**Visit note: music performance laboratory**

They train pianists whose fingers have reached a speed plateau. They want a powered hand exoskeleton for the right hand that moves relaxed fingers faster than the player can, away from the piano. We would build 10 a year.

**Motion**
- Each finger is driven on its own about its base knuckle: 50° down from level, 4 strokes a second.
- The thumb swings sideways through 40°, twice a second.
- A relaxed finger counts as 50 g.
- No fault may drive a joint more than 10° past its stroke.

**The wearer**
- Knuckles are 22 mm apart, with their axes 10 to 15 mm under the skin.
- Fingers are 16 to 21 mm thick, hands 75 to 85 mm wide, wrists 150 to 185 mm round.
- Fingers are held on the first segment only and may spread 3° each way.
- The thumb's position must adjust by 25 mm along the hand, without tools.

**Limits**
- At most 600 g on the hand.
- At most 100 mm above the back of the hand, so that the player sees past it.

**Loads and duty**
- Sessions last 30 minutes, indoors, against warm and sometimes damp skin.
- A finger may resist with 10 N.
- It must survive a 30 N knock on a cuff or on its sides, a 30 N snag on its cable, and being set down on a table.

**Connections**
- The lab has an isolated 5 V, 6 A bench supply and a computer with USB that sends angles every 10 ms.
- The wearer's free hand must be able to cut drive power within 50 ms. A broken stop lead must do the same.

**Maker**
A small instrument firm with milling, turning, an electronics bench and a sewing machine. It buys in sheet work, printing in several materials, moulding, casting, gears, springs and plating.

The designer's answer:

**What four strokes a second asks of a motor**

A 50° sine at 4 Hz peaks at 25° × 2π × 4 = 628°/s. The finger's weight needs little torque: 0.05 kg × 9.81 × 28 mm = 0.014 N m at the cuff's middle. Its inertia adds about 0.011 N m at the ends of the stroke. So this is a speed problem.

A small metal-gear bus servo weighs 28 g and measures 35.8 × 19.6 × 25 mm. At 5 V it runs free at about 370°/s and stalls at 0.43 N m. Coupled directly it is too slow, so the linkage must step its speed up by about 2.5. The servo then turns at some 256°/s, where it still gives 0.43 × (1 − 256/370) = 0.13 N m.

Motors off the hand, pulling through sheathed cables, would save 140 g. They would also add two cables a finger, with their friction and stretch. The 600 g limit leaves room for the servos, so they stay on the hand.

**Turning about a joint inside the hand**

The axis lies in the knuckle, where no hinge can go. A hinge beside the finger has 22 − 21 = 1 mm of room.

A curved guide over the finger would be lower. But a load F, 28 mm out on a 20 mm carriage, presses its ends with 1.4F each. At a friction of 0.2 and a radius of 35 mm that costs about 20F N mm, against 28F of useful torque.

A double parallelogram puts the motion on small pins instead. Pivots A and D are 25 mm apart on a ground link that leans back 25°. Two rockers and two links carry the output plates, which turn about a point 36 mm below A on the line DA. That point is 10.5 to 14 mm under the skin, measured straight down.

The long rocker is 60 mm between its end pivots. Upright, it reaches 6 + 60 + 3.5 = 69.5 mm over its pad. The little finger's is highest above the skin, at about 86 mm.

**Four drives over 22 mm knuckles**

Each linkage is 10 mm wide, which leaves 12 mm between neighbours. A servo 25 mm deep does not fit there. The index and little servos therefore stand outboard, and the middle and ring servos stand in a second row behind. Push rods of 27 and 54.5 mm reach them. The inner ground links end in a stay, pinned in a fork on the base, which takes the long rod's thrust.

The 25 mm crank works on pivot F, 10 mm from D, which gives the step-up. It rises to about 3.4 with the finger level. There the torque is least: 0.13 / 3.4 = 0.038 N m at speed and 0.43 / 3.4, about 0.127 N m, at stall.

**Plates, links and pins**

- **Rocker and output plates** are 2 mm 6061-T6, laser-cut and then reamed, because the pins are pressed into them.
- **Links** are 5 mm acetal, milled from sheet.
- **Pins** are turned stainless steel with a 2.6 mm journal. Their shoulders set the plates 6 mm apart.
- **Bushes** are phenolic, 5.8 mm long over the flange, which leaves 0.2 mm of end play without shims.

The stops are in the linkage. The post's heel meets the long link 4° past the stroke. About 7.5° above level, the long link meets the rocker's spacer.

**A cuff that follows the finger**

A milled rail swivels 4.4° each way on a post between the output plates. Under it, a foam-lined saddle lies on the first segment. A 12 mm knob turns an M3 screw that lifts a yoke and tightens the strap. Its 11.8 mm of travel takes fingers of 15 to 23 mm.

The rail is 7075-T6. Beside its window only two strips of 1.25 × 2.5 mm are left, so 30 N at the knob gives 30 × 22.7 / 2.6 = 260 MPa. That is too near the yield of 6061-T6. At the saddle's tip it is 30 × 38.3 / 2.6 = 442 MPa, still under the 500 MPa or so of 7075-T6.

**The thumb, lying flat**

The same linkage lies on its side, with the servo over D turning the short rocker directly. A 40° sine at 2 Hz peaks at 251°/s, so no step-up is needed. At 4 Hz it would ask 503°/s, which this drive cannot give.

A pin in an arc slot stops the thumb 4° past each end. A 30 N push at the cuff puts 30 × 31.5 / 9.5 = 99 N on that pin. The module slides 28 mm along a slotted side plate and clamps with a wing nut.

**The base and the other printed pieces**

The base is an arched 1.5 mm nylon shell on 3 mm of foam, with ribs under the pads and strap anchors. It and the other printed pieces are sintered in PA12. At ten sets a year, moulds for more than twenty shapes make no sense. Sintering asks for openings that let the powder out, and for holes that are drilled or reamed afterwards, because printed ones close up.

**Power, leads and the stop**

Five stalled servos draw 5 × 0.8 = 4 A, or 20 W. A hub board at the wrist gives each servo a 1.25 A fuse and a keyed socket. Finger leads run in ducts round the servos. No servo moves with a finger, so no servo lead bends in work.

One trunk cable goes to a box below the hand, with a 4 A fuse, the USB bridge and a power switch. A normally closed, latching button holds that switch on, so a broken wire also cuts the power.

The bridge is a microcontroller that checks the computer's angles before it passes them on, and reads the servos' own angles back. It can turn the switch off after a stall, but can't hold it on against the button.

**Assembly and service**

1. Press the bushes into the links and the pins into the far plates. Stack the links, add the cuff, and press on the near plates.
2. Pin each finger's linkage into its upright, and screw each finger's servo into its cradle.
3. Screw the side plate and the hub board to the base. Set the inner modules on it, then the outer ones, and connect the rods.
4. Lay the leads and screw the ducts over them. No plug has to pass through a duct.
5. Add the thumb module, the hand pad, the straps, the trunk and the cover.

To take off a finger module, the rod's sleeve is pressed out of the crank, and on an inner finger the stay's pin is driven out; the rest is screws. A worn linkage is replaced whole, because its pins are pressed.

**Check against the brief**

- **Finger stroke and rate:** 50° met by geometry. 4 Hz isn't shown yet. The servo is fast enough, but linkage inertia and servo heat are still to be worked out, then tested for 30 minutes on a dummy hand.
- **Thumb, 40° at 2 Hz:** the servo's speed suffices, 251 of 370°/s. Its load and heat are still to be worked out and tested.
- **Overtravel under 10°:** met, 4° to about 7.5°.
- **Knuckle pitch and depth:** the pitch is met, 22 mm. Each finger's depth is fixed, at 10.5 to 14 mm, so an axis 15 mm deep may lie 4.5 mm off. How far the cuff then shifts on the finger is to be worked out.
- **Finger spread:** met, 4.4° each way.
- **Finger size:** each cuff takes 15 to 23 mm. The strap is 0.4 mm thick, so two neighbours of 21 mm need 21 + 2 × 0.4 = 21.8 mm and fit the 22 mm pitch. With 0.8 mm straps they would need 22.6 mm and rub unless the fingers spread. The thin strap may cut in more. To be tried on wearers.
- **First segment only:** missed. The saddle reaches about 44 mm past the knuckle, so on most little fingers, whose first segment is under 40 mm, it lies over the middle joint. That finger needs a shorter rail and saddle, which will press harder. Their length has to be found on wearers' hands, and with it new places for the knob, now 28 mm past the knuckle, and for the front screw, now at 36 mm. On small hands the index and ring saddles may reach that joint too, and then need the same. To be tried on wearers.
- **Hands and wrists:** the straps are estimated to suit hands of 70 to 90 mm and wrists of 140 to 205 mm. To be tried on wearers.
- **Thumb adjustment:** met, 28 mm.
- **Height:** met, about 86 mm.
- **Mass on the hand:** about 520 g estimated without the box. But the box hangs from the trunk, which makes it 570 − 9 − 16 = 545 g. That is too close to 600 g for an estimate, so the set must be weighed. With box, plug and button it comes to about 570 g, which is 15% over my own budget of 495 g.
- **10 N resistance:** with the finger level, 0.127 / 0.028 = 4.5 N already stalls the servo, so such a finger stops the drive. The stalled servo's 0.8 A never blows its 1.25 A fuse, so it heats up on the hand; the box therefore cuts the power after a set stall time, which halts all five drives. That time is still to be found by test. That the parts bear 10 N is to be tested. Driving on against 10 N would take 0.28 N m at the knuckle and a stronger servo; the lab must be asked whether it needs that.
- **30 N knocks and snags, setting down:** only the rail's stress and the force on the thumb's stop pin are worked out. The trunk's ties, uprights, cradles and lower plate must follow, then a test of the whole.
- **Damp skin:** nothing is sealed against sweat, and the hub board lies over vents in the base. It needs a protective lacquer, which isn't specified yet. To be tested.
- **Supply and computer:** the current is met, 4 A at stall out of 6 A, with USB in the box. Whether the servo bus can pass on and read back five angles every 10 ms must be worked out from its data rate. Leads, fuse and switch take about 0.2 V at 2 A, so the supply is set to 5.2 V.
- **Power cut in 50 ms:** designed for 30 ms, to be tested.

Three weak spots remain. Torque is thin with the finger level. A flexed 23 mm thumb passes a flexed 19 mm index finger only about 1 mm away, so a thicker pair may touch under power. The box refuses the angles at which they meet, with a margin for the servos' lag, which rules out some patterns. They are found by hand for each wearer, and again whenever the thumb module is slid, with the servos powered to report them but their motors off. Besides the open sums and tests, five things hold up the release: these limits and the stall cut-off, until both are proved on the box, the little finger's shorter rail and saddle, which the model below doesn't have, the hub board's lacquer, and the lab's answer on driving against 10 N. The servo's corner bores must be checked to take M2 screws before a batch is bought.

design.py (build123d, millimetres) builds the pieces and their assembly, and ends with product, the parts list, where each made piece names the folder of its shop programs. Its other words: bodies: what moves as one, the first standing still; joins: how the copies of a body hold; joints: a tree, each at 0 in the pose drawn; flexible: thin and springy; stops: copies that meet at the end of a range; loops: pins that close a linkage; couples: gears, screws, belts and cables; cables: drawn only; order: each copy with the way it comes from, and how far; show: about six seconds of the product at work; stands: false if it is held, hung or bolted down; mounted: what a wall, door or bench holds; yearly: how many are made in a year; spec: the ratings, loads, sizes and flows of such a product; drives: what moves each axis; tools: tool points with their payload. Part 1 of 3:

FILE: design.py
"""Hand exoskeleton for piano finger training, right hand: five servos, five double parallelograms."""
from math import acos, asin, atan2, cos, degrees, hypot, radians, sin

from build123d import *


DECK = 250  # height of the index finger's pad over the floor
X, Y, Z = Vector(1, 0, 0), Vector(0, 1, 0), Vector(0, 0, 1)
ON, UNDER = (Align.CENTER, Align.CENTER, Align.MIN), (Align.CENTER, Align.CENTER, Align.MAX)
SUBTRACT, INTERSECT = Mode.SUBTRACT, Mode.INTERSECT
FLIP = Rot(180, 0, 0)
PLAY = 0.2  # a side, in printed pockets
LEAD_IN, EDGE = 0.3, 0.2
CORNER_R = 1.7  # inside corners of milled metal

# Double parallelogram. A and D are on the ground link, B and C on the long rocker, E and F on the short one, G and H on the output.
AD, AB, AC, BH = 25, 35, 60, 36
LEAN = 25  # of the ground link, back from upright
STROKE = 50  # at the knuckle, from the finger held level; about 7 degrees above level the long link meets the long rocker's spacer
OVERRUN, HEEL_L = 4, 4.5  # degrees past the stroke at which the heel of a post meets the long link
F_CORNER, SHORT_SPACER, LONG_SPACER = (14.5, -9, 4), (23.5, -5), (17.5, 0)
F_PIVOT = (9, -4.5)  # inside the plate's corner, so that 20 degrees at the servo give the stroke
OUTPUT_SPACER, POST_PINS = (12.5, 7), [(8, 7.5), (-4, 7.5)]
LINK_R, PLATE_T, LINK_T, GAP = 3.5, 2, 5, 6
PIN_D, PIN_TIGHT, PIN_LOOSE = 2, 1.98, 2.1  # pivot pins and ISO 2338 dowels in metal, ISO 8751 coiled pins in plastics
UNDERSIZE = 0.01  # printed holes close up by tenths, and are drilled or reamed afterwards
JOURNAL_D, PIN_LEAD_IN = 2.6, 0.1  # a pivot pin between its shoulders, on which the plates stop
BUSH_SEAT, BUSH_D, BUSH_L, BUSH_FLANGE = 4, 4.05, 5.8, (5.5, 0.45)
LOCATOR_L, LOCATOR_OUT, LOCATOR_DEPTH = 6, 2, 4.5  # coiled pins that locate a module: length, what stands out, depth of their holes
SPACER_D, PILLAR_D, PILLAR_SEAT, SLEEVE_BORE, SLEEVE_D, SLEEVE_FLANGE = 3.5, 4, 2, 5, 4.92, (6.5, 0.8)
SPIGOT_BORE, SPIGOT_D, SPIGOT_L = 4, 4.04, 4.2  # the crank sleeve's end, pressed through the crank
M2, M25, M3 = 2, 2.5, 3
M2_CLEAR, M2_SINK, M25_CLEAR, M25_SINK = 2.2, 4.5, 2.9, 5.6
PILOT, TAPPING_CLEAR, TAPPING_HEAD = 1.7, 2.4, 4.6  # for 2.2 tapping screws
INSERT_DEPTH = 5  # holes for M2.5 x 4 inserts, which are drawn as melted in, at the hole's size: their knurl is 0.4 larger
A_HEIGHT = 6  # of pivot A over its pad
GROUND_PINS = [(10.5, -1), (19, 17)]  # back and up from A
GROUND_EYE = (13, 7.5, 5.5)  # lightens the ground link inside its upright
STAY_PIN, STAY_R, FORK_HALF = (47, 17), 3, 5.5

# Fingers: place of A across and along the hand, height of the pad, side of the servo, rocker angle, spread, lift of the yoke.
FINGERS = {
    "index": (33, 0, 0, 1, 28, 4, 0),
    "middle": (11, -6.5, 3, 1, 25, 0, 3),
    "ring": (-11, -1, -1, -1, 30, 0, 2),
    "little": (-33, 4, -4, -1, 28, 2, 2),
}
INNER = ("middle", "ring")
SHAFT_BACK, ROD_L = {False: 34, True: 63}, {False: 27, True: 54.5}  # outer and inner row

# Servo, and what is fixed to it. Widths count from the linkage's middle plane.
SERVO_L, SERVO_W, SERVO_H, SERVO_R = 35.8, 19.6, 25, 3.5
SHAFT_END = SERVO_W / 2
CASE_INSET, MOUNT_DEPTH = 2.6, 5  # of the case's four corner bores; at the output face they take M2 mounting screws
MOUNTS = [(x, side * (SHAFT_END - CASE_INSET)) for x in (CASE_INSET - SHAFT_END, SERVO_L - SHAFT_END - CASE_INSET) for side in (1, -1)]
HORN_D, HORN_FROM, HORN_TO, HORN_TAPS = 14, 1, 3.5, [(-4.8, 0), (4.8, 0)]
HORN_HOLE, OUTLET_X, OUTLET_H = HORN_D + 0.6, -3.5, 1.6
SHAFT_HEIGHT = SERVO_L - SHAFT_END + PLAY
CRANK_L, CRANK_T, CRANK_IN, HUB_R, CRANK_TIP_R = 25, 5, 3.25, 8.5, 4.2
HORN_SEAT, HORN_GRIP = 1, 3.6  # depth of the horn's pocket; from the horn to its screws' faces
WALL, SKIN = 2, 1.6  # of a servo's holder: under the screws, and round the case
FACE = CRANK_IN + CRANK_T + 0.5 + WALL
POCKET_HALF = SERVO_W / 2 + PLAY
CRADLE_HALF, CRADLE_H, CRADLE_WRAP, CRADLE_FLANGE, CRADLE_SKIRT = POCKET_HALF + SKIN, SERVO_L + 2 * PLAY + SKIN, 25, 15.5, 14.5
CRADLE_FEET, CRADLE_LOCATORS = [(12, -16), (5, 6)], [(9.8, -11.8), (8.4, 9.3)]
CRADLE_MOUNTS = [(-y, SHAFT_HEIGHT - x) for x, y in MOUNTS[:3]]  # back and up; the rear foot stands before the fourth
DUCT_IN, DUCT_OUT, DUCT_BACK, DUCT_Z, DUCT_WALL = FACE + SERVO_H + PLAY, 41, 18, (20, 34), 1
DUCT_SCREW, DUCT_BOSS, DUCT_BOSS_TOP = (22, 23), 15.3, 25.5
DUCT_SEAT, DUCT_VENT = 12, 4  # lengths of the screw's seat and of the box section's powder hole
UPRIGHT_W, UPRIGHT_H, UPRIGHT_BACK = 15, 27, 23.5
UPRIGHT_FEET, UPRIGHT_LOCATORS = [(-4, 19.5), (4, 19.5)], [(-5.1, 7.3), (0, 21)]

# Cuff: along the finger from H, and up from H. The finger's axis lies AB below H.
POST_FOOT, POST_THREAD, POST_TAB = -8.7, 5.5, (7, 10)
RAIL_TOP, RAIL_T, RAIL_W, RAIL_END = -9.5, 2.5, 10, 41
RAIL_WINDOW, SPREAD = (5.3, 12, 7.5), 4.4
SWIVEL_BORE, SWIVEL_D, SWIVEL_L, SWIVEL_FLANGE = 4, 3.96, 3.4, (6.5, 1)
KNOB_AT, KNOB_D, KNOB_H, KNOB_NECK, KNOB_TOP, SPINDLE_HOLE = 28, 12, 4.5, 2, 15, 3.1
SADDLE_SCREWS, SADDLE_WALL, SADDLE_FLOOR = (16, 36), 1, 1.3
SADDLE_START, SADDLE_ROWS = 10, [(-28, 16, 41), (-22, 15.4, 43.6), (-15, 14.2, 43.6), (-10.5, 13.2, 42.7)]  # height, width, nose
SEAT_R, CUFF_PAD_T, CUFF_PAD_SPAN, CUFF_PAD_ARC = 11, 1.5, (20, 38), 80
YOKE_L, YOKE_W, YOKE_T, YOKE_BOTTOM, YOKE_BAR, YOKE_TRAVEL = 14, 15, 3.5, -7, 8.6, (-1.3, 10.5)
NUT_D, NUT_L, NUT_FLANGE = 5.3, 5, (7, 1.2)
STRAP_W, STRAP_T, LOOP_Z, LOOP_HALF, LOOP_LAP = 10, 0.4, -40.5, 9.8, 90  # the yoke's travel takes fingers of 15 to 23 mm; the lap is in degrees

# Base
ARCH_R, ARCH_X, ARCH_TOP = 130, 13, -8.5  # its crown is over the middle finger: each linkage's centre lies 10.5 to 14 mm under the skin
SHELL_T, RIB_T, BASE_HALF, BASE_BACK = 1.5, 1.1, 46.5, 93
HAND_PAD_T, HAND_PAD_ARC, HAND_PAD_TURN, HAND_PAD_SPAN, KEY_HOLE = 3, 38, 6, (-6, BASE_BACK), 5
VENTS = [(-35.5, 66, 9, 17), (0, 65.5, 18, 20), (34.5, 62, 9, 21), (-12.5, 81.5, 15, 7), (13, 80.5, 16, 9)]  # place and size, under the servos and the hub
SCREW_SEAT = 2.2  # base left under the heads of the screws that hold uprights and cradles
BLOCK_X, BLOCK_Y, BLOCK_H = (42.5, 54.5), (-9.5, 14.5), 13
PALM_Y, SHACKLE_X, SHACKLE_Z, SHACKLE_T, SHACKLE_L, SHACKLE_BAR = 5, 45.5, -9, 4, 14.5, -13
PALM_W = 8
SET_SCREWS, SET_RECESS = [(0, -8.5), (5, -8.5)], 1.5
TAB_T, TAB_BAR, TAB_FOOT, WRIST_Y, WRIST_W, BELT_T = 3.5, {-1: -27.5, 1: -21}, 2.5, 76, 20, 1  # the bars' heights on the little finger's side and the thumb's
HOOK_T, PALM_HOOK, WRIST_HOOK = 1.2, 40, 28  # hook tape on the straps' tails: thickness and lengths
PALM_L, WRIST_L = 180, 150  # from the anchor to the tail's end: all of the hook lies on pile for hands 70 x 22 to 90 x 34 and wrists of 140 to 205 girth
TAB_X = BASE_HALF - TAB_T / 2
BUCKLE_Z, BUCKLE_T, BUCKLE_BARS, BAR = -39, 2, 7, 3
SIDE_T, SIDE_X, SIDE_Y = 2, (49.5, 80), (36, 111)
SLOT_X, SLOT_Y, SLOT_W = 70.5, (42, 100), 4.3
SIDE_SCREWS = [(53.5, 52), (53.5, 68), (53.5, 84)]
COVER_X, COVER_Y, COVER_FRONT, COVER_R, COVER_TOP, COVER_WALL = (-27, 31), 84.5, 80.4, 9.7, 18.7, 1.2
BEAM_W, BEAM_TOP = 6.5, -1  # across the base's rear edge
COVER_SCREWS, COVER_SCREW_Z, NECK_W, NECK_R, NECK_SCREW, NECK_SEAT = (-21, 25), -3.6, 9, 5, 46, 4
TIE_W, TIE_T, TIE_BRIDGE, TIE_PITCH, TRUNK_TIE_AT, THUMB_TIE_AT, THUMB_TIE_YAW = 2.5, 1, 1.6, 3.6, (-33, COVER_Y), (42, 88.7), 25
TOWER_HALF, TOWER_TOP, TOWER_FRONT = 3 + TIE_PITCH / 2, 3.5, 80  # under the trunk's two ties
RIM_T, RIM_TOP = 1.5, -14  # the rim over the strap anchors on the little finger's side
HUB_L, HUB_W, BOARD_T, HUB_AT, HUB_HOLES = 54, 15, 1, (2, COVER_Y, 2.1), [(-2, -4.3), (24, 0)]
HUB_SOCKETS = {"trunk": (-21.8, 5), "little": (-16, 3), "ring": (-10, 3), "middle": (6, 3), "index": (12, 3), "thumb": (18, 3)}  # place, poles
PITCH, SOCKET_H, PLUG_H = 2, 6, 8  # JST PH
PLUG_R, PLUG_BRANCH = 7.5, (-8, 0, 2)  # M12 circular plug, with a second outlet for the stop button's lead
STOP_AT, STOP_R = (70, 70), 12  # it lies on the table, by the free hand

# Thumb module: from pivot D, along the servo and across it; heights from the deck.
THUMB_D, THUMB_YAW, THUMB_MID = (99, 59.5), 45, -42
THUMB_SKEW, THUMB_ROCKER, THUMB_RANGE = 10, 17, (-20, 20)  # the line AD is turned outward, so that the flexed thumb clears the flexed index finger
THUMB_FACE = THUMB_MID + GAP / 2 + PLATE_T + 9
STOP_ARM, STOP_END_R, STOP_SLOT = 9.5, 2.3, 3  # a pin between the tails of the short rocker's plates runs in a slot of the ground link
LEVER_T, LEVER_ARM_T, LEVER_TIP_R, LEVER_GAP, LEVER_SLOT = 6, 5, 5.5, 0.5, (3.3, 2.3)
LEG_SCREWS, BRACKET_SCREW, PILLAR_AT = [(-22, 12.5), (-2, 12.5)], (48, 6), (-14.5, 4.5)
LEG_LOCATORS, BRACKET_LOCATOR = [(-17.5, 12.5), (-8, 13)], (52, 1.5)
TRAY_TOP, TONGUE_Y, TONGUE_Z, TONGUE_SCREW = -19, (1, 7), (-29, -23), (44.5, -26)
BRACKET_X, BRACKET_Y, BRACKET_TOP = (40.5, 55.5), (-2, 11), -20
THUMB_LINK_TOP, FOOT_BOTTOM, LOWER_T = THUMB_MID + LINK_T / 2, -53, 1.2
FOOT_H = THUMB_LINK_TOP - LINK_T - FOOT_BOTTOM
WRAP_D, WRAP_AT, WRAP_Z = 3, (35, -4), (-27, -20)  # the thumb's lead: it passes through a notch in the tongue, above the lever's sweep, and rises to its tie
THUMB_BLOCK_AT, THUMB_BLOCK, RIB_L, BOLT_SEAT, LEDGE_Z = (SLOT_X, 71), (18, 30), 30, -5.5, (-34.5, -30.5)
LEDGE, TOE_L, BLOCK_PAD = [(-28, 18, 1.5), (-27.5, 10, 1.5), (-2, 12.5, LINK_R), (-1, 24, 2), (-22, 23, 2)], 14, (24, 22, 5)  # the ledge joins the block to its leg
THUMB_CENTRE, THUMB_R, CUFF_SPAN, CUFF_WAY = (-36, -2.5), 13, (22.5, 39), (26.5, 36.5)
THUMB_PAD_ARC, THUMB_PAD_TURN = 108, -32
CUFF_BAR, THUMB_LAP_END = (14.6, -3, 1.7), 245  # the bar that anchors the strap; where the strap's lap, 15 long, ends under the thumb
CAM_PIN_L, CAM_PIN_SEAT = 16, 1.97  # an ISO 2338 dowel, tight in the cuff's flanges
CAM_PIN, CAM_RANGE, THUMB_STRAP_W, THUMB_STRAP_T, THUMB_STRAP_TIP = (19.6, 11), (-20, 58), 8, 1.5, 3.5
CUFF_SCREW, CUFF_KEY_AT, CUFF_KEY, ARM_Z = (22, 3), (17.3, 3), (3, 4.4, 2), (-4.5, 3.5)

# Cable box: x across, y up, z from its front face to the lid.
BOX_AT, BOX_YAW, BOX_W, BOX_H, BOX_DEEP, BOX_R, LID_DEEP = (-38, 117.5, -133), 35, 46, 60, 18.5, 3, 7
BOX_SCREWS = [(x * 18.5, y * 25.5) for x in (-1, 1) for y in (-1, 1)]
BRAID_D, BRAID_X, BRAID_Z, LEAD_D, LEAD_X, GROMMET_WALL = 8, -5, 11, 4.5, 9, 1
TRUNK_D, GROMMET_SQUEEZE, BOX_TIE_Y = 6, 0.2, 24.5  # the jacketed cable that fills the braid; a side; the lugs that anchor both cables
INTERFACE_W, INTERFACE_H, INTERFACE_Z, INTERFACE_HOLES = 40, 42, 7.4, [(16, 17), (-16, -17)]
INTERFACE_SOCKETS = {"trunk": (BRAID_X, 16, 5), "supply": (LEAD_X, -16, 8), "stop": (-15.5, 16, 2)}
INTERFACE_RESTS, BOX_WALL = [(-17, 8), (17, -8)], 1  # the rests stand clear of the sockets' pins


def polar(length, angle):
    return Vector(length * cos(radians(angle)), length * sin(radians(angle)))


def tangents(discs):
    """The straight runs of a line that passes discs (x, y, r) in turn: anticlockwise, or clockwise where r < 0."""
    runs = []
    for (x0, y0, r0), (x1, y1, r1) in zip(discs, discs[1:]):
        out = polar(1, degrees(atan2(y1 - y0, x1 - x0) - acos((r0 - r1) / hypot(x1 - x0, y1 - y0))))
        runs.append((Vector(x0, y0) + out * r0, Vector(x1, y1) + out * r1))
    return runs


def joined(runs, closed=False):
    """Straight runs, and the arcs between them."""
    arcs = [Edge.make_tangent_arc(b, b - a, c) for (a, b), (c, _) in zip(runs, runs[1:] + runs[:closed]) if (c - b).length > 1e-6]
    return [Edge.make_line(a, b) for a, b in runs] + arcs


def wrapped(*discs):
    """The outline that runs anticlockwise round discs (x, y, r); r < 0 rounds a hollow corner."""
    return Face(Wire(joined(tangents([*discs, discs[0]]), closed=True)))


def band(discs, thickness):
    """The edge view of a strap whose middle line passes the discs."""
    outer, inner = (tangents([(x, y, r + side * thickness / 2) for x, y, r in discs]) for side in (1, -1))
    return Face(Wire(joined(outer) + joined(inner) + [Edge.make_line(outer[0][0], inner[0][0]), Edge.make_line(outer[-1][1], inner[-1][1])]))


def sector(radius, thickness, angle):
    """The edge view of a pad that lines a round seat, centred on +y."""
    return Face(Wire([
        *(Edge.make_three_point_arc(*(polar(r, 90 + k * angle / 2) for k in (-1, 0, 1))) for r in (radius, radius - thickness)),
        *(Edge.make_line(polar(radius, 90 + k * angle / 2), polar(radius - thickness, 90 + k * angle / 2)) for k in (-1, 1))]))


def span(x, y, z):
    """A block between two values on each axis."""
    return Solid.make_box(*(abs(b - a) for a, b in (x, y, z)), Plane((min(x), min(y), min(z))))


def bore(at, way, diameter, depth):
    """A round hole's room, from a point along a direction."""
    return Solid.make_cylinder(diameter / 2, depth, Plane(at, z_dir=way))


def lead_in(at, way, diameter, size=LEAD_IN):
    """The room of a hole's chamfer or countersink."""
    return Solid.make_cone(diameter / 2 + size, diameter / 2, size, Plane(at, z_dir=way))


def socket(at, way, diameter, depth, size=LEAD_IN):
    """A hole with its lead-in."""
    return bore(at, way, diameter, depth) + lead_in(at, way, diameter, size)


def sunk(at, way, diameter, head, depth):
    """A countersunk hole."""
    return bore(at, way, diameter, depth) + lead_in(at, way, diameter, (head - diameter) / 2)


# ---------------------------------------------------------------- linkage

def rocker_plate(outline, pins, spacer, side=1):
    """A silver plate, countersunk on its upper face; side = -1 is the other hand."""
    with BuildPart() as plate:
        extrude(wrapped(*outline), PLATE_T, dir=Z)
        chamfer(plate.edges().group_by(Axis.Z)[-1], LEAD_IN)
        with Locations(*pins), Locations(FLIP):
            CounterSinkHole(PIN_TIGHT / 2, PIN_TIGHT / 2 + PIN_LEAD_IN, counter_sink_angle=90)
        with Locations((*spacer, PLATE_T)):
            CounterSinkHole(M2_CLEAR / 2, M2_SINK / 2, counter_sink_angle=90)
        if side < 0:
            mirror(about=Plane.XZ, mode=Mode.REPLACE)
    return plate.part


LONG_PINS, SHORT_PINS = [(0, 0), (AB, 0), (AC, 0)], [(0, 0), (AB, 0), F_PIVOT]
THUMB_PINS, OUTPUT_PINS = [(0, 0), (AB, 0), (-STOP_ARM, 0)], [(0, 0), (AC - AB, 0), *POST_PINS]


def make_long_rocker_plate():
    return rocker_plate([(0, 0, LINK_R), (AC, 0, LINK_R)], LONG_PINS, LONG_SPACER)


def make_short_rocker_plate(side=1):
    return rocker_plate([(0, 0, LINK_R), F_CORNER, (AB, 0, LINK_R)], SHORT_PINS, SHORT_SPACER, side)


def make_thumb_rocker_plate():
    """Its tail, under the lever's hub, carries the stop pin."""
    return rocker_plate([(-STOP_ARM, 0, STOP_END_R), (0, 0, LINK_R), (AB, 0, LINK_R), (0, 0, LINK_R)], THUMB_PINS, LONG_SPACER)


def make_output_plate(side=1):
    return rocker_plate([(0, 0, LINK_R), (AC - AB, 0, LINK_R), (13.5, 7.5, 3.3), (-6, 8, 2.6)], OUTPUT_PINS, OUTPUT_SPACER, side)


def black_link(outline, holes):
    """An acetal link with holes (x, y, diameter)."""
    with BuildPart() as link:
        extrude(wrapped(*outline), LINK_T, dir=Z)
        for x, y, diameter in holes:
            add(socket((x, y, LINK_T), -Z, diameter, LINK_T), mode=SUBTRACT)
    return link.part


D_PIVOT = tuple(polar(AD, 90 - LEAN))[:2]
LONG_LINK_BUSHES, FRONT_LINK_BUSHES = [(0, 0), (AD, 0), (AD + BH, 0)], [(0, 0), (BH, 0)]
THUMB_A = tuple(polar(-AD, THUMB_SKEW))[:2]
GROUND_BUSHES, THUMB_GROUND_BUSHES = [(0, 0), D_PIVOT], [THUMB_A, (0, 0)]
LONG_LINK_HOLES, FRONT_LINK_HOLES = ([(*p, BUSH_SEAT) for p in seats] for seats in (LONG_LINK_BUSHES, FRONT_LINK_BUSHES))
ROD_HOLES = {inner: [(0, 0, BUSH_SEAT), (length, 0, SLEEVE_BORE)] for inner, length in ROD_L.items()}
GROUND_HOLES = {stayed: [(*p, BUSH_SEAT) for p in GROUND_BUSHES] + [(*p, PIN_D) for p in GROUND_PINS + [STAY_PIN] * stayed] + [GROUND_EYE] for stayed in (False, True)}
THUMB_GROUND_HOLES = [(*p, BUSH_SEAT) for p in THUMB_GROUND_BUSHES] + [(*p, M25_CLEAR) for p in (*LEG_SCREWS, BRACKET_SCREW)] + [(*p, PIN_D) for p in (*LEG_LOCATORS, BRACKET_LOCATOR)]
THUMB_GROUND_HOLES += [(-21, 4.3, 6.5), (3.5, 7, 6.5), *((13 + 6.5 * k, 6.3, 4.5) for k in range(5))]  # lighten it
THUMB_GROUND_TAPS = [(*PILLAR_AT, M2)]
TAIL_AT, STOP_PLAY = 180 - LEAN + THUMB_SKEW - THUMB_ROCKER, degrees((STOP_SLOT - JOURNAL_D) / 2 / STOP_ARM)
STOP_ARC = (TAIL_AT - THUMB_RANGE[1] - OVERRUN + STOP_PLAY, TAIL_AT - THUMB_RANGE[0] + OVERRUN - STOP_PLAY)  # about D: the flexed end and the extended one


def make_long_link():
    return black_link([(0, 0, LINK_R), (AD + BH, 0, LINK_R)], LONG_LINK_HOLES)


def make_front_link():
    return black_link([(0, 0, LINK_R), (BH, 0, LINK_R)], FRONT_LINK_HOLES)


def make_push_rod(inner=False):
    return black_link([(0, 0, LINK_R), (ROD_L[inner], 0, SLEEVE_BORE / 2 + 1.5)], ROD_HOLES[inner])


def make_ground_link(stayed=False):
    """The inner fingers' ground links end in a stay, which takes the long rod's thrust."""
    low, high = GROUND_PINS
    outline = [(0, 0, LINK_R), (*low, STAY_R), (*high, LINK_R), (*D_PIVOT, LINK_R)]
    if stayed:
        outline[2:3] = [(23, STAY_PIN[1] - STAY_R - 2.5, -2.5), (*STAY_PIN, STAY_R), (23, STAY_PIN[1] + STAY_R + 4, -4)]
    return black_link(outline, GROUND_HOLES[stayed])


def make_thumb_ground_link():
    front, rear = LEG_SCREWS
    outline = [(*THUMB_A, LINK_R), (0, 0, LINK_R), (8, -1, -3), (39, -1, -3), (46, -0.5, 1.5), (BRACKET_X[1] - 2.5, -0.5, 1.5), (BRACKET_X[1] - 4, 7.5, 3), (9, 14, -4), (*rear, LINK_R), (*front, LINK_R)]
    with BuildPart() as link:
        add(black_link(outline, THUMB_GROUND_HOLES + THUMB_GROUND_TAPS))
        with BuildSketch():  # its ends stop the thumb
            SlotArc(Edge.make_circle(STOP_ARM, Plane.XY, *STOP_ARC), STOP_SLOT)
        extrude(amount=LINK_T, mode=SUBTRACT)
    return link.part


def turned(diameter, length, inside, flange=None, spigot=None):
    """A sleeve on z = 0, with a flange (diameter, thickness) under it and a spigot (diameter, length) on top."""
    with BuildPart() as sleeve:
        Cylinder(diameter / 2, length, align=ON)
        if flange:
            Cylinder(flange[0] / 2, flange[1], align=UNDER)
        if spigot:
            add(bore((0, 0, length), Z, *spigot))
        chamfer(sleeve.edges().filter_by(GeomType.CIRCLE).sort_by(Axis.Z)[-1], EDGE)
        Hole(inside / 2)
    return sleeve.part


PILLAR_L = THUMB_FACE - WALL + PILLAR_SEAT - THUMB_LINK_TOP
PIVOT_BUSH = (BUSH_D, BUSH_L - BUSH_FLANGE[1], JOURNAL_D + 0.05, BUSH_FLANGE)
SPACER, TRAY_PILLAR = (SPACER_D, GAP, M2), (PILLAR_D, PILLAR_L, M2_CLEAR)
CRANK_SLEEVE, SWIVEL_SLEEVE = (SLEEVE_D, 2 * CRANK_IN, M25, SLEEVE_FLANGE, (SPIGOT_D, SPIGOT_L)), (SWIVEL_D, SWIVEL_L, M2 + 0.1, SWIVEL_FLANGE)
YOKE_NUT = (NUT_D, NUT_L, M3, NUT_FLANGE)
PIN_END = {False: PLATE_T, True: PLATE_T + LEVER_ARM_T - 1}  # the thumb's driving pin reaches into its lever


def make_pivot_pin(driving=False):
    """The journal stands on z = 0; its shoulders set the plates' gap."""
    with BuildPart() as pin:
        add(bore((0, 0, GAP + PLATE_T), -Z, PIN_D, GAP + PLATE_T + PIN_END[driving]))
        chamfer(pin.edges().filter_by(GeomType.CIRCLE), EDGE)
        Cylinder(JOURNAL_D / 2, GAP, align=ON)
    return pin.part


def make_pivot_bush():
    return turned(*PIVOT_BUSH)


def make_spacer():
    return turned(*SPACER)


def make_crank_sleeve():
    return turned(*CRANK_SLEEVE)


def make_swivel_sleeve():
    return turned(*SWIVEL_SLEEVE)


def make_tray_pillar():
    return turned(*TRAY_PILLAR)


def make_upright():
    """The leaning clevis that holds a ground link."""
    half, slot = UPRIGHT_W / 2, LINK_T / 2 + PLAY
    foot = 3.5
    with BuildPart() as upright:
        with BuildSketch(Plane.YZ):
            Polygon((foot, 0), (UPRIGHT_BACK, 0), (UPRIGHT_BACK, UPRIGHT_H), (foot + 12.5, UPRIGHT_H), align=None)
        extrude(amount=half, both=True)
        fillet([e for e in upright.edges() if e.center().Z > 1], 1)
        with BuildSketch(Plane.YZ):
            Polygon((0, 1.5), (13.5, 1.5), (21.5, 18), (UPRIGHT_BACK, 18), (UPRIGHT_BACK, UPRIGHT_H), (0, UPRIGHT_H), align=None)
        extrude(amount=slot, both=True, mode=SUBTRACT)
        with BuildSketch(Plane.YZ) as hollow:  # between the pins
            Polygon((9, 8.7), (13.5, 8.7), (15.5, 6.5), (UPRIGHT_BACK - 1.5, 6.5), (UPRIGHT_BACK - 1.5, 19.8), (14.2, 19.8), align=None)
            fillet(hollow.vertices(), 1)
        extrude(amount=half - 1.5, both=True, mode=SUBTRACT)
        for back, up in GROUND_PINS:
            add(socket((half, back, A_HEIGHT + up), -X, PIN_D - UNDERSIZE, UPRIGHT_W), mode=SUBTRACT)
        for x, y in UPRIGHT_FEET:
            add(socket((x, y, 0), Z, 3.5, INSERT_DEPTH), mode=SUBTRACT)
        for x, y in UPRIGHT_LOCATORS:
            add(socket((x, y, 0), Z, PIN_D - UNDERSIZE, LOCATOR_DEPTH), mode=SUBTRACT)
    return upright.part


# ---------------------------------------------------------------- drive

def make_servo_case():
    """Output face on z = 0, shaft on the z axis."""
    middle = SERVO_L / 2 - SHAFT_END
    with BuildPart() as case:
        with BuildSketch(), Locations((middle, 0)):
            RectangleRounded(SERVO_L, SERVO_W, SERVO_R)
        extrude(amount=-SERVO_H)
        chamfer(case.edges().group_by(Axis.Z)[0], 0.6)
        with BuildSketch(Plane.XY.offset(-6), Plane.XY.offset(-21.5)), Locations((middle, 0)):  # seams of the three-part case
            RectangleRounded(SERVO_L + 1, SERVO_W + 1, SERVO_R)
            RectangleRounded(SERVO_L - 0.4, SERVO_W - 0.4, SERVO_R - 0.2, mode=SUBTRACT)
        extrude(amount=0.3, mode=SUBTRACT)
        with Locations(*[(*p, -SERVO_H) for p in MOUNTS]):  # case screws
            Cylinder(1.7, 1, align=ON, mode=SUBTRACT)
            with Locations((0, 0, 0.2)):
                Cylinder(1.3, 0.8, align=ON)
        with Locations((17, 0, -SERVO_H)), GridLocations(2, 8, 4, 2):  # vents
            Box(0.9, 3, 0.6, align=ON, mode=SUBTRACT)
        with Locations((OUTLET_X, 0, -SERVO_H)):
            Box(4.5, 5, OUTLET_H, align=UNDER)
        with BuildSketch(Plane.XY.offset(-SERVO_H)), Locations((SERVO_L / 2 - 2.5, 0)):  # raised strip along the back
            RectangleRounded(SERVO_L / 2 - 1.5, 4.2, 1)
        extrude(amount=-0.7)
        Cylinder(4.5, HORN_FROM - 0.2, align=ON)
        add([bore((0, 0, HORN_FROM), -Z, 6.05, 7), *(bore(p, -Z, M2, MOUNT_DEPTH) for p in MOUNTS)], mode=SUBTRACT)
    return case.part


def make_servo_output():
    """The 6 mm spline with the supplied horn and centre screw."""
    with BuildPart() as output:
        add(bore((0, 0, HORN_FROM), -Z, 6, 6.9))
        add(bore((0, 0, HORN_FROM), Z, HORN_D, HORN_TO - HORN_FROM))
        add(bore((0, 0, HORN_TO), Z, 4, 1.3))
        for x, y in HORN_TAPS:
            add(bore((x, y, HORN_FROM), Z, 2, HORN_TO - HORN_FROM), mode=SUBTRACT)
    return output.part


def horn_seat(top):
    """The rooms that a horn and its two screws take in an arm whose upper face is at top."""
    heads = top - HORN_SEAT - HORN_GRIP
    rooms = [socket((0, 0, top), -Z, HORN_D + 2 * PLAY, HORN_SEAT), bore((0, 0, top), -Z, 4.4, 2.6)]
    for x, y in HORN_TAPS:
        rooms += [sunk((x, y, heads), Z, M2_CLEAR, M2_SINK, top), bore((x, y, 0), Z, M2_SINK, heads)]
    return rooms


def make_crank():
    with BuildPart() as crank:
        extrude(wrapped((0, 0, HUB_R), (CRANK_L, 0, CRANK_TIP_R)), CRANK_T, dir=Z)
        fillet(crank.edges().group_by(Axis.Z)[-1], 0.8)
        add(horn_seat(CRANK_T), mode=SUBTRACT)
        extrude(wrapped((12, 0, 4), (CRANK_L - 6.5, 0, 2.6)), CRANK_T - 1.6, dir=Z, mode=SUBTRACT)  # pocket
        add(socket((CRANK_L, 0, 0), Z, SPIGOT_BORE - UNDERSIZE, CRANK_T, PIN_LEAD_IN), mode=SUBTRACT)
        add(bore((CRANK_L, 0, SPIGOT_L), Z, 5.2, CRANK_T), mode=SUBTRACT)  # the screw's head seats on the sleeve's end, not on nylon
    return crank.part


def make_servo_cradle(side=1):
    """Stands on its pad; the origin is under the shaft, in the linkage's middle plane. The case is screwed to its face wall, flush under the crank."""
    (front, inboard), (toe, rear) = CRADLE_FEET, CRADLE_LOCATORS
    with BuildPart() as cradle:
        add(span((FACE - WALL, CRADLE_WRAP), (-CRADLE_HALF, CRADLE_HALF), (0, CRADLE_H)))
        fillet(cradle.edges().filter_by(Axis.X).group_by(Axis.Z)[-1], 4.5)
        fillet([e for e in cradle.edges().group_by(Axis.X)[0] if e.center().Z > 1], 1.2)
        fillet([e for e in cradle.edges().group_by(Axis.X)[-1] if e.center().Z > 1], 0.6)
        with BuildSketch(Plane.XZ), Locations((CRADLE_FLANGE, CRADLE_SKIRT)):
            Rectangle(20, 20, align=(Align.MIN, Align.MAX))
        extrude(amount=CRADLE_HALF, both=True, mode=SUBTRACT)
        with BuildSketch(), Locations((CRADLE_FLANGE, -POCKET_HALF)):
            RectangleRounded(CRADLE_FLANGE - toe[0] + 2, 3.5 - POCKET_HALF - front[1], 1.5, align=Align.MAX)
        extrude(amount=6.5)
        extrude(wrapped((*inboard, 3.5), (FACE - WALL - 1, inboard[1], 3), (*rear, 2.2)), 6.5, dir=Z)
        add(span((DUCT_SCREW[0] - 3, CRADLE_WRAP), (POCKET_HALF, DUCT_BOSS), (DUCT_Z[0], DUCT_BOSS_TOP)))
        with BuildSketch(Plane.YZ.offset(FACE)), Locations((0, CRADLE_H - SKIN)):
            RectangleRounded(2 * POCKET_HALF, 45, SERVO_R, align=(Align.CENTER, Align.MAX))
        extrude(amount=SERVO_H, mode=SUBTRACT)
        with BuildSketch(Plane.YZ.offset(CRADLE_WRAP)), Locations((0, CRADLE_H - SKIN + LEAD_IN)):  # lead-in for the servo
            RectangleRounded(2 * (POCKET_HALF + LEAD_IN), 45, SERVO_R + LEAD_IN, align=(Align.CENTER, Align.MAX))
        extrude(amount=-2 * LEAD_IN, taper=45, mode=SUBTRACT)
        add([bore((FACE, 0, SHAFT_HEIGHT), -X, HORN_HOLE, WALL), *(sunk((FACE - WALL, *p), X, M2_CLEAR - UNDERSIZE, M2_SINK, WALL) for p in CRADLE_MOUNTS)], mode=SUBTRACT)
        for x, y in CRADLE_FEET:
            add(socket((x, y, 0), Z, 3.5, INSERT_DEPTH), mode=SUBTRACT)
        for x, y in CRADLE_LOCATORS:
            add(socket((x, y, 0), Z, PIN_D - UNDERSIZE, LOCATOR_DEPTH), mode=SUBTRACT)
        add(bore((DUCT_SCREW[0], DUCT_BOSS, DUCT_SCREW[1]), -Y, PILOT, DUCT_BOSS - SERVO_W / 2), mode=SUBTRACT)
        if side < 0:
            mirror(about=Plane.YZ, mode=Mode.REPLACE)
    return cradle.part


DUCT_NOSE, DUCT_END, DUCT_NOSE_R = {False: -7.5, True: -3}, {False: 18.5, True: FACE}, 4.5


def make_cable_duct(side=1, inner=False):
    """Goes over a servo's lead from the outlet round the back. An inner duct takes the outer lead in at its nose."""
    nose, end, inside = DUCT_NOSE[inner], DUCT_END[inner], CRADLE_HALF + PLAY
    (low, high), floor = DUCT_Z, DUCT_BOSS_TOP + 1
    with BuildPart() as duct:
        with BuildSketch(Plane.XY.offset(low)) as plan:
            Polygon((DUCT_IN, nose), (DUCT_OUT, nose), (DUCT_OUT, DUCT_BACK), (end, DUCT_BACK), (end, inside), (DUCT_IN, inside), align=None)
            fillet(plan.vertices().sort_by_distance((DUCT_OUT, DUCT_BACK))[0], 9)
            if not inner:
                fillet(plan.vertices().sort_by_distance((DUCT_OUT, nose))[0], DUCT_NOSE_R)
        extrude(amount=high - low)
        rim = [e for e in duct.edges() if e.center().Z in (low, high) and (e.center().X > DUCT_IN + 1.6 or e.center().Y > DUCT_BACK - 1) and e.length > 3 and not (inner and e.center().Y < nose + 0.1)]
        fillet(rim, 1.2)
        if not inner:  # the nose is round from the side, too
            with BuildSketch(Plane.YZ.offset(end)) as side_view:
                Polygon((nose, low), (DUCT_BACK, low), (DUCT_BACK, high), (nose, high), align=None)
                fillet(side_view.vertices().group_by(Axis.X)[0], DUCT_NOSE_R)
            extrude(amount=DUCT_OUT - end, mode=INTERSECT)
        with BuildSketch(Plane.XY.offset(floor)) as way:
            start = nose if inner else nose + DUCT_NOSE_R
            Polygon((DUCT_IN, start), (DUCT_OUT - DUCT_WALL, start), (DUCT_OUT - DUCT_WALL, DUCT_BACK - DUCT_WALL), (end, DUCT_BACK - DUCT_WALL), (end, inside), (DUCT_IN, inside), align=None)
            fillet(way.vertices().sort_by_distance((DUCT_OUT, DUCT_BACK))[0], 9 - DUCT_WALL)
        extrude(amount=high - DUCT_WALL - floor, mode=SUBTRACT)
        with BuildSketch(Plane.XY.offset(floor - DUCT_WALL)):  # a box section under the way; the powder leaves it behind the nose and beside the screw's seat
            mouth = start + 2.5 * inner
            add(way.sketch_local)
            with Locations((DUCT_OUT, mouth)):
                Rectangle(DUCT_OUT, DUCT_BACK, align=Align.MAX, mode=SUBTRACT)
            with Locations((DUCT_SCREW[0], DUCT_BOSS)):
                Rectangle(DUCT_SEAT, DUCT_BACK, align=(Align.CENTER, Align.MIN), mode=SUBTRACT)
            with Locations((CRADLE_WRAP, mouth + DUCT_VENT)):
                Rectangle(DUCT_IN + DUCT_WALL - CRADLE_WRAP, inside + DUCT_WALL - mouth - DUCT_VENT, align=Align.MIN, mode=SUBTRACT)
        extrude(amount=low + 2 * DUCT_WALL - floor, mode=SUBTRACT)
        add(span((DUCT_SCREW[0] - 3 - PLAY - 1, CRADLE_WRAP + PLAY), (inside, DUCT_BOSS), (low, DUCT_BOSS_TOP + PLAY)), mode=SUBTRACT)
        add(bore((DUCT_SCREW[0], DUCT_BACK, DUCT_SCREW[1]), -Y, TAPPING_CLEAR, 4), mode=SUBTRACT)
        add(bore((DUCT_SCREW[0], DUCT_BACK, DUCT_SCREW[1]), -Y, TAPPING_HEAD, 0.8), mode=SUBTRACT)
        if side < 0:
            mirror(about=Plane.YZ, mode=Mode.REPLACE)
    return duct.part


# ---------------------------------------------------------------- finger cuff

def heel():
    """The disc that meets the long link when the rocker has passed its stroke, in the frame of the output plates."""
    link = -LEAN - STROKE - OVERRUN
    centre = polar(HEEL_L, link) + polar(LINK_R + 1, link - 90)
    return centre.X, centre.Y, 1


def make_post():
    """Between the output plates: x up from H, y toward the fingertip. Its tab ends the cuff's swivel, and its heel the finger's flexion."""
    top, tab = POST_PINS[0][0], RAIL_TOP - RAIL_T + 0.3
    outline = [(POST_FOOT + 0.5, -4, 0.5), heel(), (-2.8, 3, -2), (top + 1, 6, 1), (top + 1, POST_TAB[1] - 1, 1),
               (tab + 0.3, POST_TAB[1] - 0.3, 0.3), (tab + 0.3, POST_TAB[0] + 0.3, 0.3), (POST_FOOT - CORNER_R, POST_TAB[0] - CORNER_R, -CORNER_R)]
    with BuildPart() as post:
        extrude(wrapped(*outline), GAP, dir=Z)
        with Locations(*[(x, y, GAP) for x, y in POST_PINS]):
            Hole(PIN_TIGHT / 2)
        add(bore((POST_FOOT, 0, GAP / 2), X, M2, POST_THREAD), mode=SUBTRACT)
    return post.part


def make_finger_rail():
    back, front, width = RAIL_WINDOW
    with BuildPart() as rail:
        with BuildSketch():
            add(wrapped((0, 0, RAIL_W / 2), (RAIL_END - RAIL_W / 2, 0, RAIL_W / 2)))
            with Locations(((back + front) / 2, 0)):
                RectangleRounded(front - back, width, CORNER_R, mode=SUBTRACT)
        extrude(amount=RAIL_T)
        with Locations((0, 0, RAIL_T)):
            Hole(SWIVEL_BORE / 2)
        with Locations((KNOB_AT, 0, RAIL_T)):
            Hole(SPINDLE_HOLE / 2)
        with Locations(*[(x, 0, RAIL_T) for x in SADDLE_SCREWS]):
            CounterSinkHole(M2_CLEAR / 2, M2_SINK / 2, counter_sink_angle=90)
    return rail.part


def saddle_sections(wall=0):
    return [Pos(0, 0, height) * wrapped((SADDLE_START + 2, 2 - width / 2, 2 - wall), (nose - width / 2, 0, width / 2 - wall), (SADDLE_START + 2, width / 2 - 2, 2 - wall)) for height, width, nose in SADDLE_ROWS]


def make_saddle():
    """Lies on the first segment of the finger, under the rail."""
    bed, bottom, top = RAIL_TOP - RAIL_T, SADDLE_ROWS[0][0], SADDLE_ROWS[-1][0]
    floor, roof = SEAT_R - AB + SADDLE_FLOOR, bed - SADDLE_FLOOR
    with BuildPart() as hollow:
        loft(saddle_sections(SADDLE_WALL))
        add(span((0, 50), (-YOKE_W, YOKE_W), (floor - 1.2, roof)), mode=INTERSECT)
        add(bore((0, 0, -AB), X, 2 * (SEAT_R + SADDLE_FLOOR), 50), mode=SUBTRACT)
        add(span((0, SADDLE_START + 5), (-YOKE_W, YOKE_W), (bottom, floor + 1)), mode=SUBTRACT)
    with BuildPart() as saddle:
        loft(saddle_sections())
        fillet(saddle.edges().group_by(Axis.Z)[-1], 1)
        with BuildSketch(Plane.XZ):
            Polygon((SADDLE_START - 1, bottom - 1), (SADDLE_START + 12, bottom - 1), (SADDLE_START - 1, bottom + 6), align=None)
        extrude(amount=YOKE_W, both=True, mode=SUBTRACT)
        add([bore((0, 0, -AB), X, 2 * SEAT_R, 50), hollow.part], mode=SUBTRACT)
        extrude(Pos(0, 0, bed) * wrapped((0, 0, RAIL_W / 2 + PLAY), (RAIL_END - RAIL_W / 2, 0, RAIL_W / 2 + PLAY)), top - bed + 1, dir=Z, mode=SUBTRACT)
        add([bore((x, 0, roof), -Z, 5.6, 3.5) for x in SADDLE_SCREWS] + [bore((KNOB_AT, 0, roof), -Z, 8.4, 2.5), bore((KNOB_AT, 0, roof), -Z, 3.5, roof - floor + 0.5)])
        add(bore((KNOB_AT, 0, bed), -Z, 6.2, 1.8), mode=SUBTRACT)  # thrust seat of the spindle
        add(span((SADDLE_SCREWS[0] + 3.3, KNOB_AT - 4.6), (-4, 4), (roof, bed)), mode=SUBTRACT)  # lets the powder out
        for x in SADDLE_SCREWS:
            add(socket((x, 0, bed), -Z, 3, 5), mode=SUBTRACT)
    return saddle.part


def lining(radius, thickness, angle, length, holes=()):
    """Foam on a round seat; holes are (angle from the middle, place along it)."""
    with BuildPart() as pad:
        extrude(sector(radius, thickness, angle), length, dir=Z)
        for turn, along in holes:
            add(bore(polar(radius + 1, 90 - turn) + Z * along, polar(1, 270 - turn), KEY_HOLE, thickness + 2), mode=SUBTRACT)
    return pad.part


FINGER_PAD = (SEAT_R, CUFF_PAD_T, CUFF_PAD_ARC, CUFF_PAD_SPAN[1] - CUFF_PAD_SPAN[0])
THUMB_PAD = (THUMB_R, CUFF_PAD_T, THUMB_PAD_ARC, CUFF_SPAN[1] - CUFF_SPAN[0] - 1)


def make_finger_pad():
    return lining(*FINGER_PAD)


def make_yoke():
    """A frame round a bar; the strap comes up through one slot, over the bar, and down through the other."""
    with BuildPart() as yoke:
        with BuildSketch():
            RectangleRounded(YOKE_L, YOKE_W, 2)
        extrude(amount=YOKE_T)
        fillet(yoke.edges().group_by(Axis.Z)[-1] + yoke.edges().group_by(Axis.Z)[0], 0.7)
        with BuildSketch():
            Rectangle(STRAP_W + 0.6, YOKE_BAR + 2.6)
        extrude(amount=YOKE_T, mode=SUBTRACT)
        with BuildSketch(Plane.YZ) as bar:
            Rectangle(YOKE_BAR, YOKE_T, align=(Align.CENTER, Align.MIN))
            fillet(bar.vertices().group_by(Axis.Y)[-1], 1)
        extrude(amount=STRAP_W / 2 + 0.3, both=True)
        add(socket((0, 0, 0), Z, NUT_D + 0.3, YOKE_T), mode=SUBTRACT)
    return yoke.part


def make_yoke_nut():
    return turned(*YOKE_NUT)


def strap(path, thickness, width, holes=(), tip=0):
    with BuildPart() as web:
        extrude(band(path, thickness), width, dir=Z)
        if tip:
            fillet(web.edges().filter_by(lambda e: abs(e.length - thickness) < 1e-3).sort_by_distance(path[-1][:2])[:2], tip)
        for hole in holes:
            add(hole, mode=SUBTRACT)
    return web.part


def finger_loop():
    """An endless strap: over the yoke's bar in one run, its ends lapped under the finger and sewn with bar tacks."""
    step, shoulder = (STRAP_T + 0.05) / 2, YOKE_BOTTOM + YOKE_T + STRAP_T / 2 - 1.4
    inner, outer = (step, LOOP_Z, LOOP_HALF - step), (step, LOOP_Z, LOOP_HALF + step)
    side = [(5.3, -11, 2.4), (6.4, -6.3, -1.5), (3.5, shoulder, 1.4)]
    start = Vector(inner[:2]) + polar(inner[2], 270 - LOOP_LAP / 2) - polar(0.3, -LOOP_LAP / 2)
    end = Vector(outer[:2]) + polar(outer[2], 270 + LOOP_LAP / 2) + polar(0.3, LOOP_LAP / 2)
    return [(start.X, start.Y, 0), inner, *side, *[(-x, y, r) for x, y, r in side[::-1]], outer, (end.X, end.Y, 0)]


STRAP_HOLE, FINGER_STRAP = NUT_D + 0.2, finger_loop()


def make_finger_strap():
    return strap(FINGER_STRAP, STRAP_T, STRAP_W, [bore((0, YOKE_BOTTOM, STRAP_W / 2), Y, STRAP_HOLE, 6)])


# ---------------------------------------------------------------- base

def arch(more=0):
    """The back of the hand."""
    return bore((ARCH_X, -30, ARCH_TOP - ARCH_R), Y, 2 * (ARCH_R + more), 150)


def on_pad(finger, upright, cradle):
    """Where places under a finger's upright and cradle lie on the base."""
    x, y, _, side, *_ = FINGERS[finger]
    return [(x + u, y + v) for u, v in upright] + [(x + side * u, y + SHAFT_BACK[finger in INNER] + v) for u, v in cradle]


def pad_screws(finger):
    return on_pad(finger, UPRIGHT_FEET, CRADLE_FEET)


def pad_locators(finger):
    return on_pad(finger, UPRIGHT_LOCATORS, CRADLE_LOCATORS)


def stay_pin(finger):
    x, y, height, *_ = FINGERS[finger]
    return Vector(x, y + STAY_PIN[0], height + A_HEIGHT + STAY_PIN[1])


def lug_width(cable):
    return min(cable - 0.4, 6)


def tie_lug(cable, height, more=0):
    """Stands under a cable that runs along x; the tie passes under its bridge. It is longer by more for a second tie."""
    half, top, room = lug_width(cable) / 2, -cable / 2, (TIE_W + more) / 2 + PLAY
    tunnel = span((-room, room), (-half, half), (top - TIE_BRIDGE - TIE_T - 0.6, top - TIE_BRIDGE))
    return span((-3 - more / 2, 3 + more / 2), (-half, half), (top - height, top)) - tunnel


TRUNK_TIE, THUMB_TIE = Pos(*TRUNK_TIE_AT, BRAID_Z), Pos(*THUMB_TIE_AT, BRAID_Z) * Rot(0, 0, THUMB_TIE_YAW)
WRAP_TIE = Location(Plane((*WRAP_AT, WRAP_Z[1]), x_dir=Z, z_dir=-Y))


def strap_anchor(side, y, width):
    """A slotted tab that hangs from the shell's edge."""
    with BuildPart() as tab:
        with BuildSketch(Plane.XZ.offset(-y)):
            add(wrapped((side * TAB_X, TAB_BAR[side] - TAB_FOOT, TAB_T / 2), (side * TAB_X, 0, TAB_T / 2)))
        extrude(amount=width / 2 + 2.5, both=True)
        add(arch(SHELL_T / 2), mode=INTERSECT)
        with BuildSketch(Plane.XZ.offset(-y)), Locations((side * TAB_X, TAB_BAR[side])):
            Rectangle(TAB_T + 1, TAB_T, align=(Align.CENTER, Align.MIN))
            Circle(TAB_T / 2, mode=SUBTRACT)
        extrude(amount=width / 2 + 0.5, both=True, mode=SUBTRACT)
    return tab.part

def trunk_tower(wall=0):
    """Carries the trunk's ties, and slopes back into the rear beam. With a wall: its hollow, open below."""
    low, half = TAB_BAR[-1], lug_width(BRAID_D) / 2
    with BuildPart() as tower:
        with BuildSketch(Plane.YZ.offset(TRUNK_TIE_AT[0])) as side:
            Polygon((TOWER_FRONT, low - wall), (BASE_BACK, low - wall), (BASE_BACK, BEAM_TOP), (COVER_Y + half, TOWER_TOP), (COVER_Y - half, TOWER_TOP), align=None)
            if wall:
                offset(side.sketch_local, -wall, kind=Kind.INTERSECTION, mode=Mode.REPLACE)
        extrude(amount=TOWER_HALF - wall, both=True)
    return tower.part


def anchor_ribs():
    """A rim along the little finger's edge, and the ribs that tie both strap anchors and the trunk's tower to the pads."""
    low, (x, y, height, *_), (ring_x, ring_y, ring_height, *_) = TAB_BAR[-1], FINGERS["little"], FINGERS["ring"]
    front, back = y - 6, y + SHAFT_BACK[False]
    with BuildPart() as ribs:
        for ends in ((front, back - 20 + RIB_T), (back + 12 - RIB_T, BASE_BACK - 2)):
            add(span((-BASE_HALF, RIM_T - BASE_HALF), ends, (low, RIM_TOP)))
        with BuildSketch(Plane.XZ.offset(-front), Plane.XZ.offset(-PALM_Y - PALM_W / 2 - 1)):  # gussets at both ends of the palm strap's anchor
            Polygon((-BASE_HALF, low), (x - 7, low), (x - 7, height), (x - 8, height), (-BASE_HALF, RIM_TOP), align=None)
        extrude(amount=-RIM_T)
        add(span((x - 7.5, x + 7.5), (PALM_Y + PALM_W / 2 + 1, PALM_Y + PALM_W / 2 + 1 + RIB_T), (low, height - SHELL_T / 2)))  # carries the rear gusset on under the pad
        with BuildSketch(Plane.XZ.offset(-BASE_BACK)):  # from the tower down to the wrist strap's anchor
            Polygon((-BASE_HALF, low), (TRUNK_TIE_AT[0], low), (TRUNK_TIE_AT[0], BEAM_TOP), (TRUNK_TIE_AT[0] - TOWER_HALF, BEAM_TOP), (-BASE_HALF, RIM_TOP), align=None)
        extrude(amount=2)
        with BuildSketch(), Locations((0, BASE_BACK)):  # rounds the corner
            RectangleRounded(2 * BASE_HALF, 2 * BASE_BACK, 2, align=(Align.CENTER, Align.MAX))
        extrude(amount=low, mode=INTERSECT)
        extrude(Pos(0, 0, ring_height - 0.5) * wrapped((ring_x - 15, ring_y + SHAFT_BACK[True] + 10.5, 1), (TRUNK_TIE_AT[0] + TOWER_HALF - 1.3, COVER_Y - 2.5, 1.2)), ring_height - low, dir=-Z)
    return ribs.part


def make_base():
    low = TAB_BAR[-1]
    with BuildPart() as base:
        with BuildSketch(Plane.XY.offset(low)) as plan:
            Polygon((BASE_HALF, -8), (BASE_HALF, BASE_BACK), (-BASE_HALF, BASE_BACK), (-BASE_HALF, -4), (-24, -4), (-20, -9), (-2, -9), (2, -13), (20, -13), (24, -8), align=None)
            fillet(plan.vertices(), 2)
        extrude(amount=-low)
        add(arch(SHELL_T), mode=INTERSECT)
        for finger, (x, y, height, side, *_) in FINGERS.items():
            shaft = y + SHAFT_BACK[finger in INNER]
            with BuildSketch(Plane.XY.offset(height)) as pad:
                edge = [(-8, y - 6), (8, y - 6), (8, shaft - 20), (16.3, shaft - 20), (16.3, shaft + 12), (0.5, shaft + 12), (0.5, shaft - 9), (-8, shaft - 9)]
                Polygon(*[(x + side * u, v) for u, v in edge][::side], align=None)
                fillet(pad.vertices(), 2)
            extrude(amount=low)
            with BuildSketch(Plane.XY.offset(height - SHELL_T)):  # hollow under the pad
                offset(pad.sketch_local, -RIB_T)
                with Locations(*pad_screws(finger)):
                    Circle(2.6 + RIB_T, mode=SUBTRACT)
            extrude(amount=low, mode=SUBTRACT)
            add([bore((*p, height), -Z, PIN_LOOSE + 2 * RIB_T, SCREW_SEAT) for p in pad_locators(finger)])
            if finger in INNER:  # window under the stay
                add(span((x - 5, x + 5), (y + UPRIGHT_BACK + 3, y + STAY_PIN[0] - 7), (low, height)), mode=SUBTRACT)
                with BuildSketch(Plane.YZ.offset(x)):  # fork for the stay
                    add(wrapped((y + STAY_PIN[0] - 4, height - 0.4, 1), (y + STAY_PIN[0] + 4, height - 0.4, 1), (y + STAY_PIN[0], height + A_HEIGHT + STAY_PIN[1], STAY_R + 0.5)))
                extrude(amount=FORK_HALF, both=True)
                pin = stay_pin(finger)
                add(span((x - FORK_HALF + 1.5, x + FORK_HALF - 1.5), (pin.Y - 2.5, pin.Y + 2.5), (low, pin.Z - STAY_R - 2.5)), mode=SUBTRACT)  # hollow
                add(Pos(pin) * span((-LINK_T / 2 - PLAY, LINK_T / 2 + PLAY), (-6, 6), (-STAY_R - 0.5, 6)), mode=SUBTRACT)
                with BuildSketch(Plane(pin + Z * (STAY_R + 0.5), x_dir=X, z_dir=Y)):  # lead-in for the stay
                    Trapezoid(LINK_T + 2 * PLAY + 1.6, 1.5, 60, align=(Align.CENTER, Align.MIN))
                extrude(amount=6, both=True, mode=SUBTRACT)
                add(socket(pin + X * side * FORK_HALF, -X * side, PIN_D - UNDERSIZE, 2 * FORK_HALF), mode=SUBTRACT)
        add(span((COVER_X[0] - 2, BASE_HALF), (BASE_BACK - BEAM_W, BASE_BACK), (low, BEAM_TOP)))  # takes the cover's screws, and stiffens the ledge
        ends = [TRUNK_TIE_AT[0] + TOWER_HALF - 3.1, *COVER_SCREWS, BASE_HALF]
        for left, right in zip(ends, ends[1:]):  # hollow between the screws
            add(span((left + 3.1, right - 3.1), (BASE_BACK - BEAM_W + RIB_T, BASE_BACK - RIB_T), (low, BEAM_TOP - 1.5)), mode=SUBTRACT)
        add([anchor_ribs(), trunk_tower(), TRUNK_TIE * tie_lug(BRAID_D, 4, TIE_PITCH), THUMB_TIE * tie_lug(BRAID_D, 9, TIE_PITCH)])
        add(trunk_tower(RIB_T), mode=SUBTRACT)  # hollow
        for x, y in HUB_HOLES:
            add(bore(Vector(HUB_AT) + (x, y, 0), -Z, 5, -low))
        add(Pos(HUB_AT) * span((-HUB_L / 2, RIB_T - HUB_L / 2), (-4, BASE_BACK - BEAM_W + RIB_T - COVER_Y), (low, 0)))  # a rest for the hub board
        add(bore((0, NECK_SCREW, NECK_SEAT), -Z, 5.5, -low))
        extrude(wrapped((44, 10, 1), (52, 10, 1), (57, 16, -3), (67, 27, 3), (69, SIDE_Y[0] - 1 - PLAY, 1), (44, SIDE_Y[0] - 1 - PLAY, 1)), SIDE_T, dir=-Z)  # wing under the index servo
        with BuildSketch(Plane.XZ.offset(-SIDE_Y[0])):  # ledge for the side plate
            Polygon((44, -SIDE_T), (41, -12), (BASE_HALF, -13), (BASE_HALF + 1, -7.5), (58, -7.5), (58, -SIDE_T), align=None)
        extrude(amount=SIDE_Y[0] - SIDE_SCREWS[-1][1] - 5)
        for _, y in SIDE_SCREWS:  # hollow between its screws
            add(span((BASE_HALF + 1.5, 56.8), (y - 12.3, y - 3.7), (low, -SIDE_T - 1.2)), mode=SUBTRACT)
        add(arch(), mode=SUBTRACT)
        with BuildSketch():
            for x, y, width, length in VENTS:
                with Locations((x, y)):
                    RectangleRounded(width, length, 3)
        extrude(amount=low, mode=SUBTRACT)
        block = span(BLOCK_X, BLOCK_Y, (-BLOCK_H, 0))
        add(block.fillet(0.8, [e for e in block.edges() if e.center().Y < BLOCK_Y[1]]))
        add(span((SHACKLE_X - SHACKLE_T / 2 - PLAY, SHACKLE_X + SHACKLE_T / 2 + PLAY), (PALM_Y - SHACKLE_L / 2 - PLAY, PALM_Y + SHACKLE_L / 2 + PLAY), (low, -WALL)), mode=SUBTRACT)
        add(span((SHACKLE_X, BLOCK_X[1] - 1.5), (BLOCK_Y[0] + WALL, BLOCK_Y[1] - WALL), (SHACKLE_Z + 4, -1.5)), mode=SUBTRACT)  # hollow
        add(socket((SHACKLE_X, BLOCK_Y[0], SHACKLE_Z), Y, PIN_D - UNDERSIZE, BLOCK_Y[1] - BLOCK_Y[0]), mode=SUBTRACT)
        add([span((BLOCK_X[1] - 2, BLOCK_X[1] - 1.2), (BLOCK_Y[0], BLOCK_Y[0] + 1), (-10, -3)), bore((BLOCK_X[1] - 2.2, BLOCK_Y[0], -5.5), Y, 1.6, 1)], mode=SUBTRACT)  # the slit in its front, with its eye
        for y, z in SET_SCREWS:
            add([socket((BLOCK_X[1], y, z), -X, 3.5, SET_RECESS + 4), bore((BLOCK_X[1], y, z), -X, M25_CLEAR, BLOCK_X[1] - SHACKLE_X)], mode=SUBTRACT)
        add([strap_anchor(-1, PALM_Y, PALM_W), strap_anchor(-1, WRIST_Y, WRIST_W), strap_anchor(1, WRIST_Y, WRIST_W)])
        for finger, (_, _, height, *_) in FINGERS.items():
            for x, y in pad_screws(finger):
                add([bore((x, y, height), -Z, M25_CLEAR, SCREW_SEAT), bore((x, y, height - SCREW_SEAT), -Z, 5.2, -low)], mode=SUBTRACT)
            for x, y in pad_locators(finger):
                add(socket((x, y, height), -Z, PIN_LOOSE - UNDERSIZE, LOCATOR_OUT + 1), mode=SUBTRACT)
        for x, y in SIDE_SCREWS:
            add(socket((x, y, -SIDE_T), -Z, 3.5, 10), mode=SUBTRACT)
        for x, y in HUB_HOLES:
            add(bore(Vector(HUB_AT) + (x, y, 0), -Z, PILOT, 7), mode=SUBTRACT)
        for x in COVER_SCREWS:
            add(bore((x, BASE_BACK, COVER_SCREW_Z), -Y, PILOT, 5.9), mode=SUBTRACT)
        add(bore((0, NECK_SCREW, NECK_SEAT), -Z, PILOT, 6), mode=SUBTRACT)
    return base.part


# A key reaches the screws of uprights and cradles through holes in the pad
PAD_SCREWS = [(degrees(asin((x - ARCH_X) / (ARCH_R - HAND_PAD_T / 2))) + HAND_PAD_TURN, HAND_PAD_SPAN[1] - y) for finger in FINGERS for x, y in pad_screws(finger)]
HAND_PAD = (ARCH_R, HAND_PAD_T, HAND_PAD_ARC, HAND_PAD_SPAN[1] - HAND_PAD_SPAN[0], [place for place in PAD_SCREWS if abs(place[0]) < HAND_PAD_ARC / 2])


def make_hand_pad():
    return lining(*HAND_PAD)
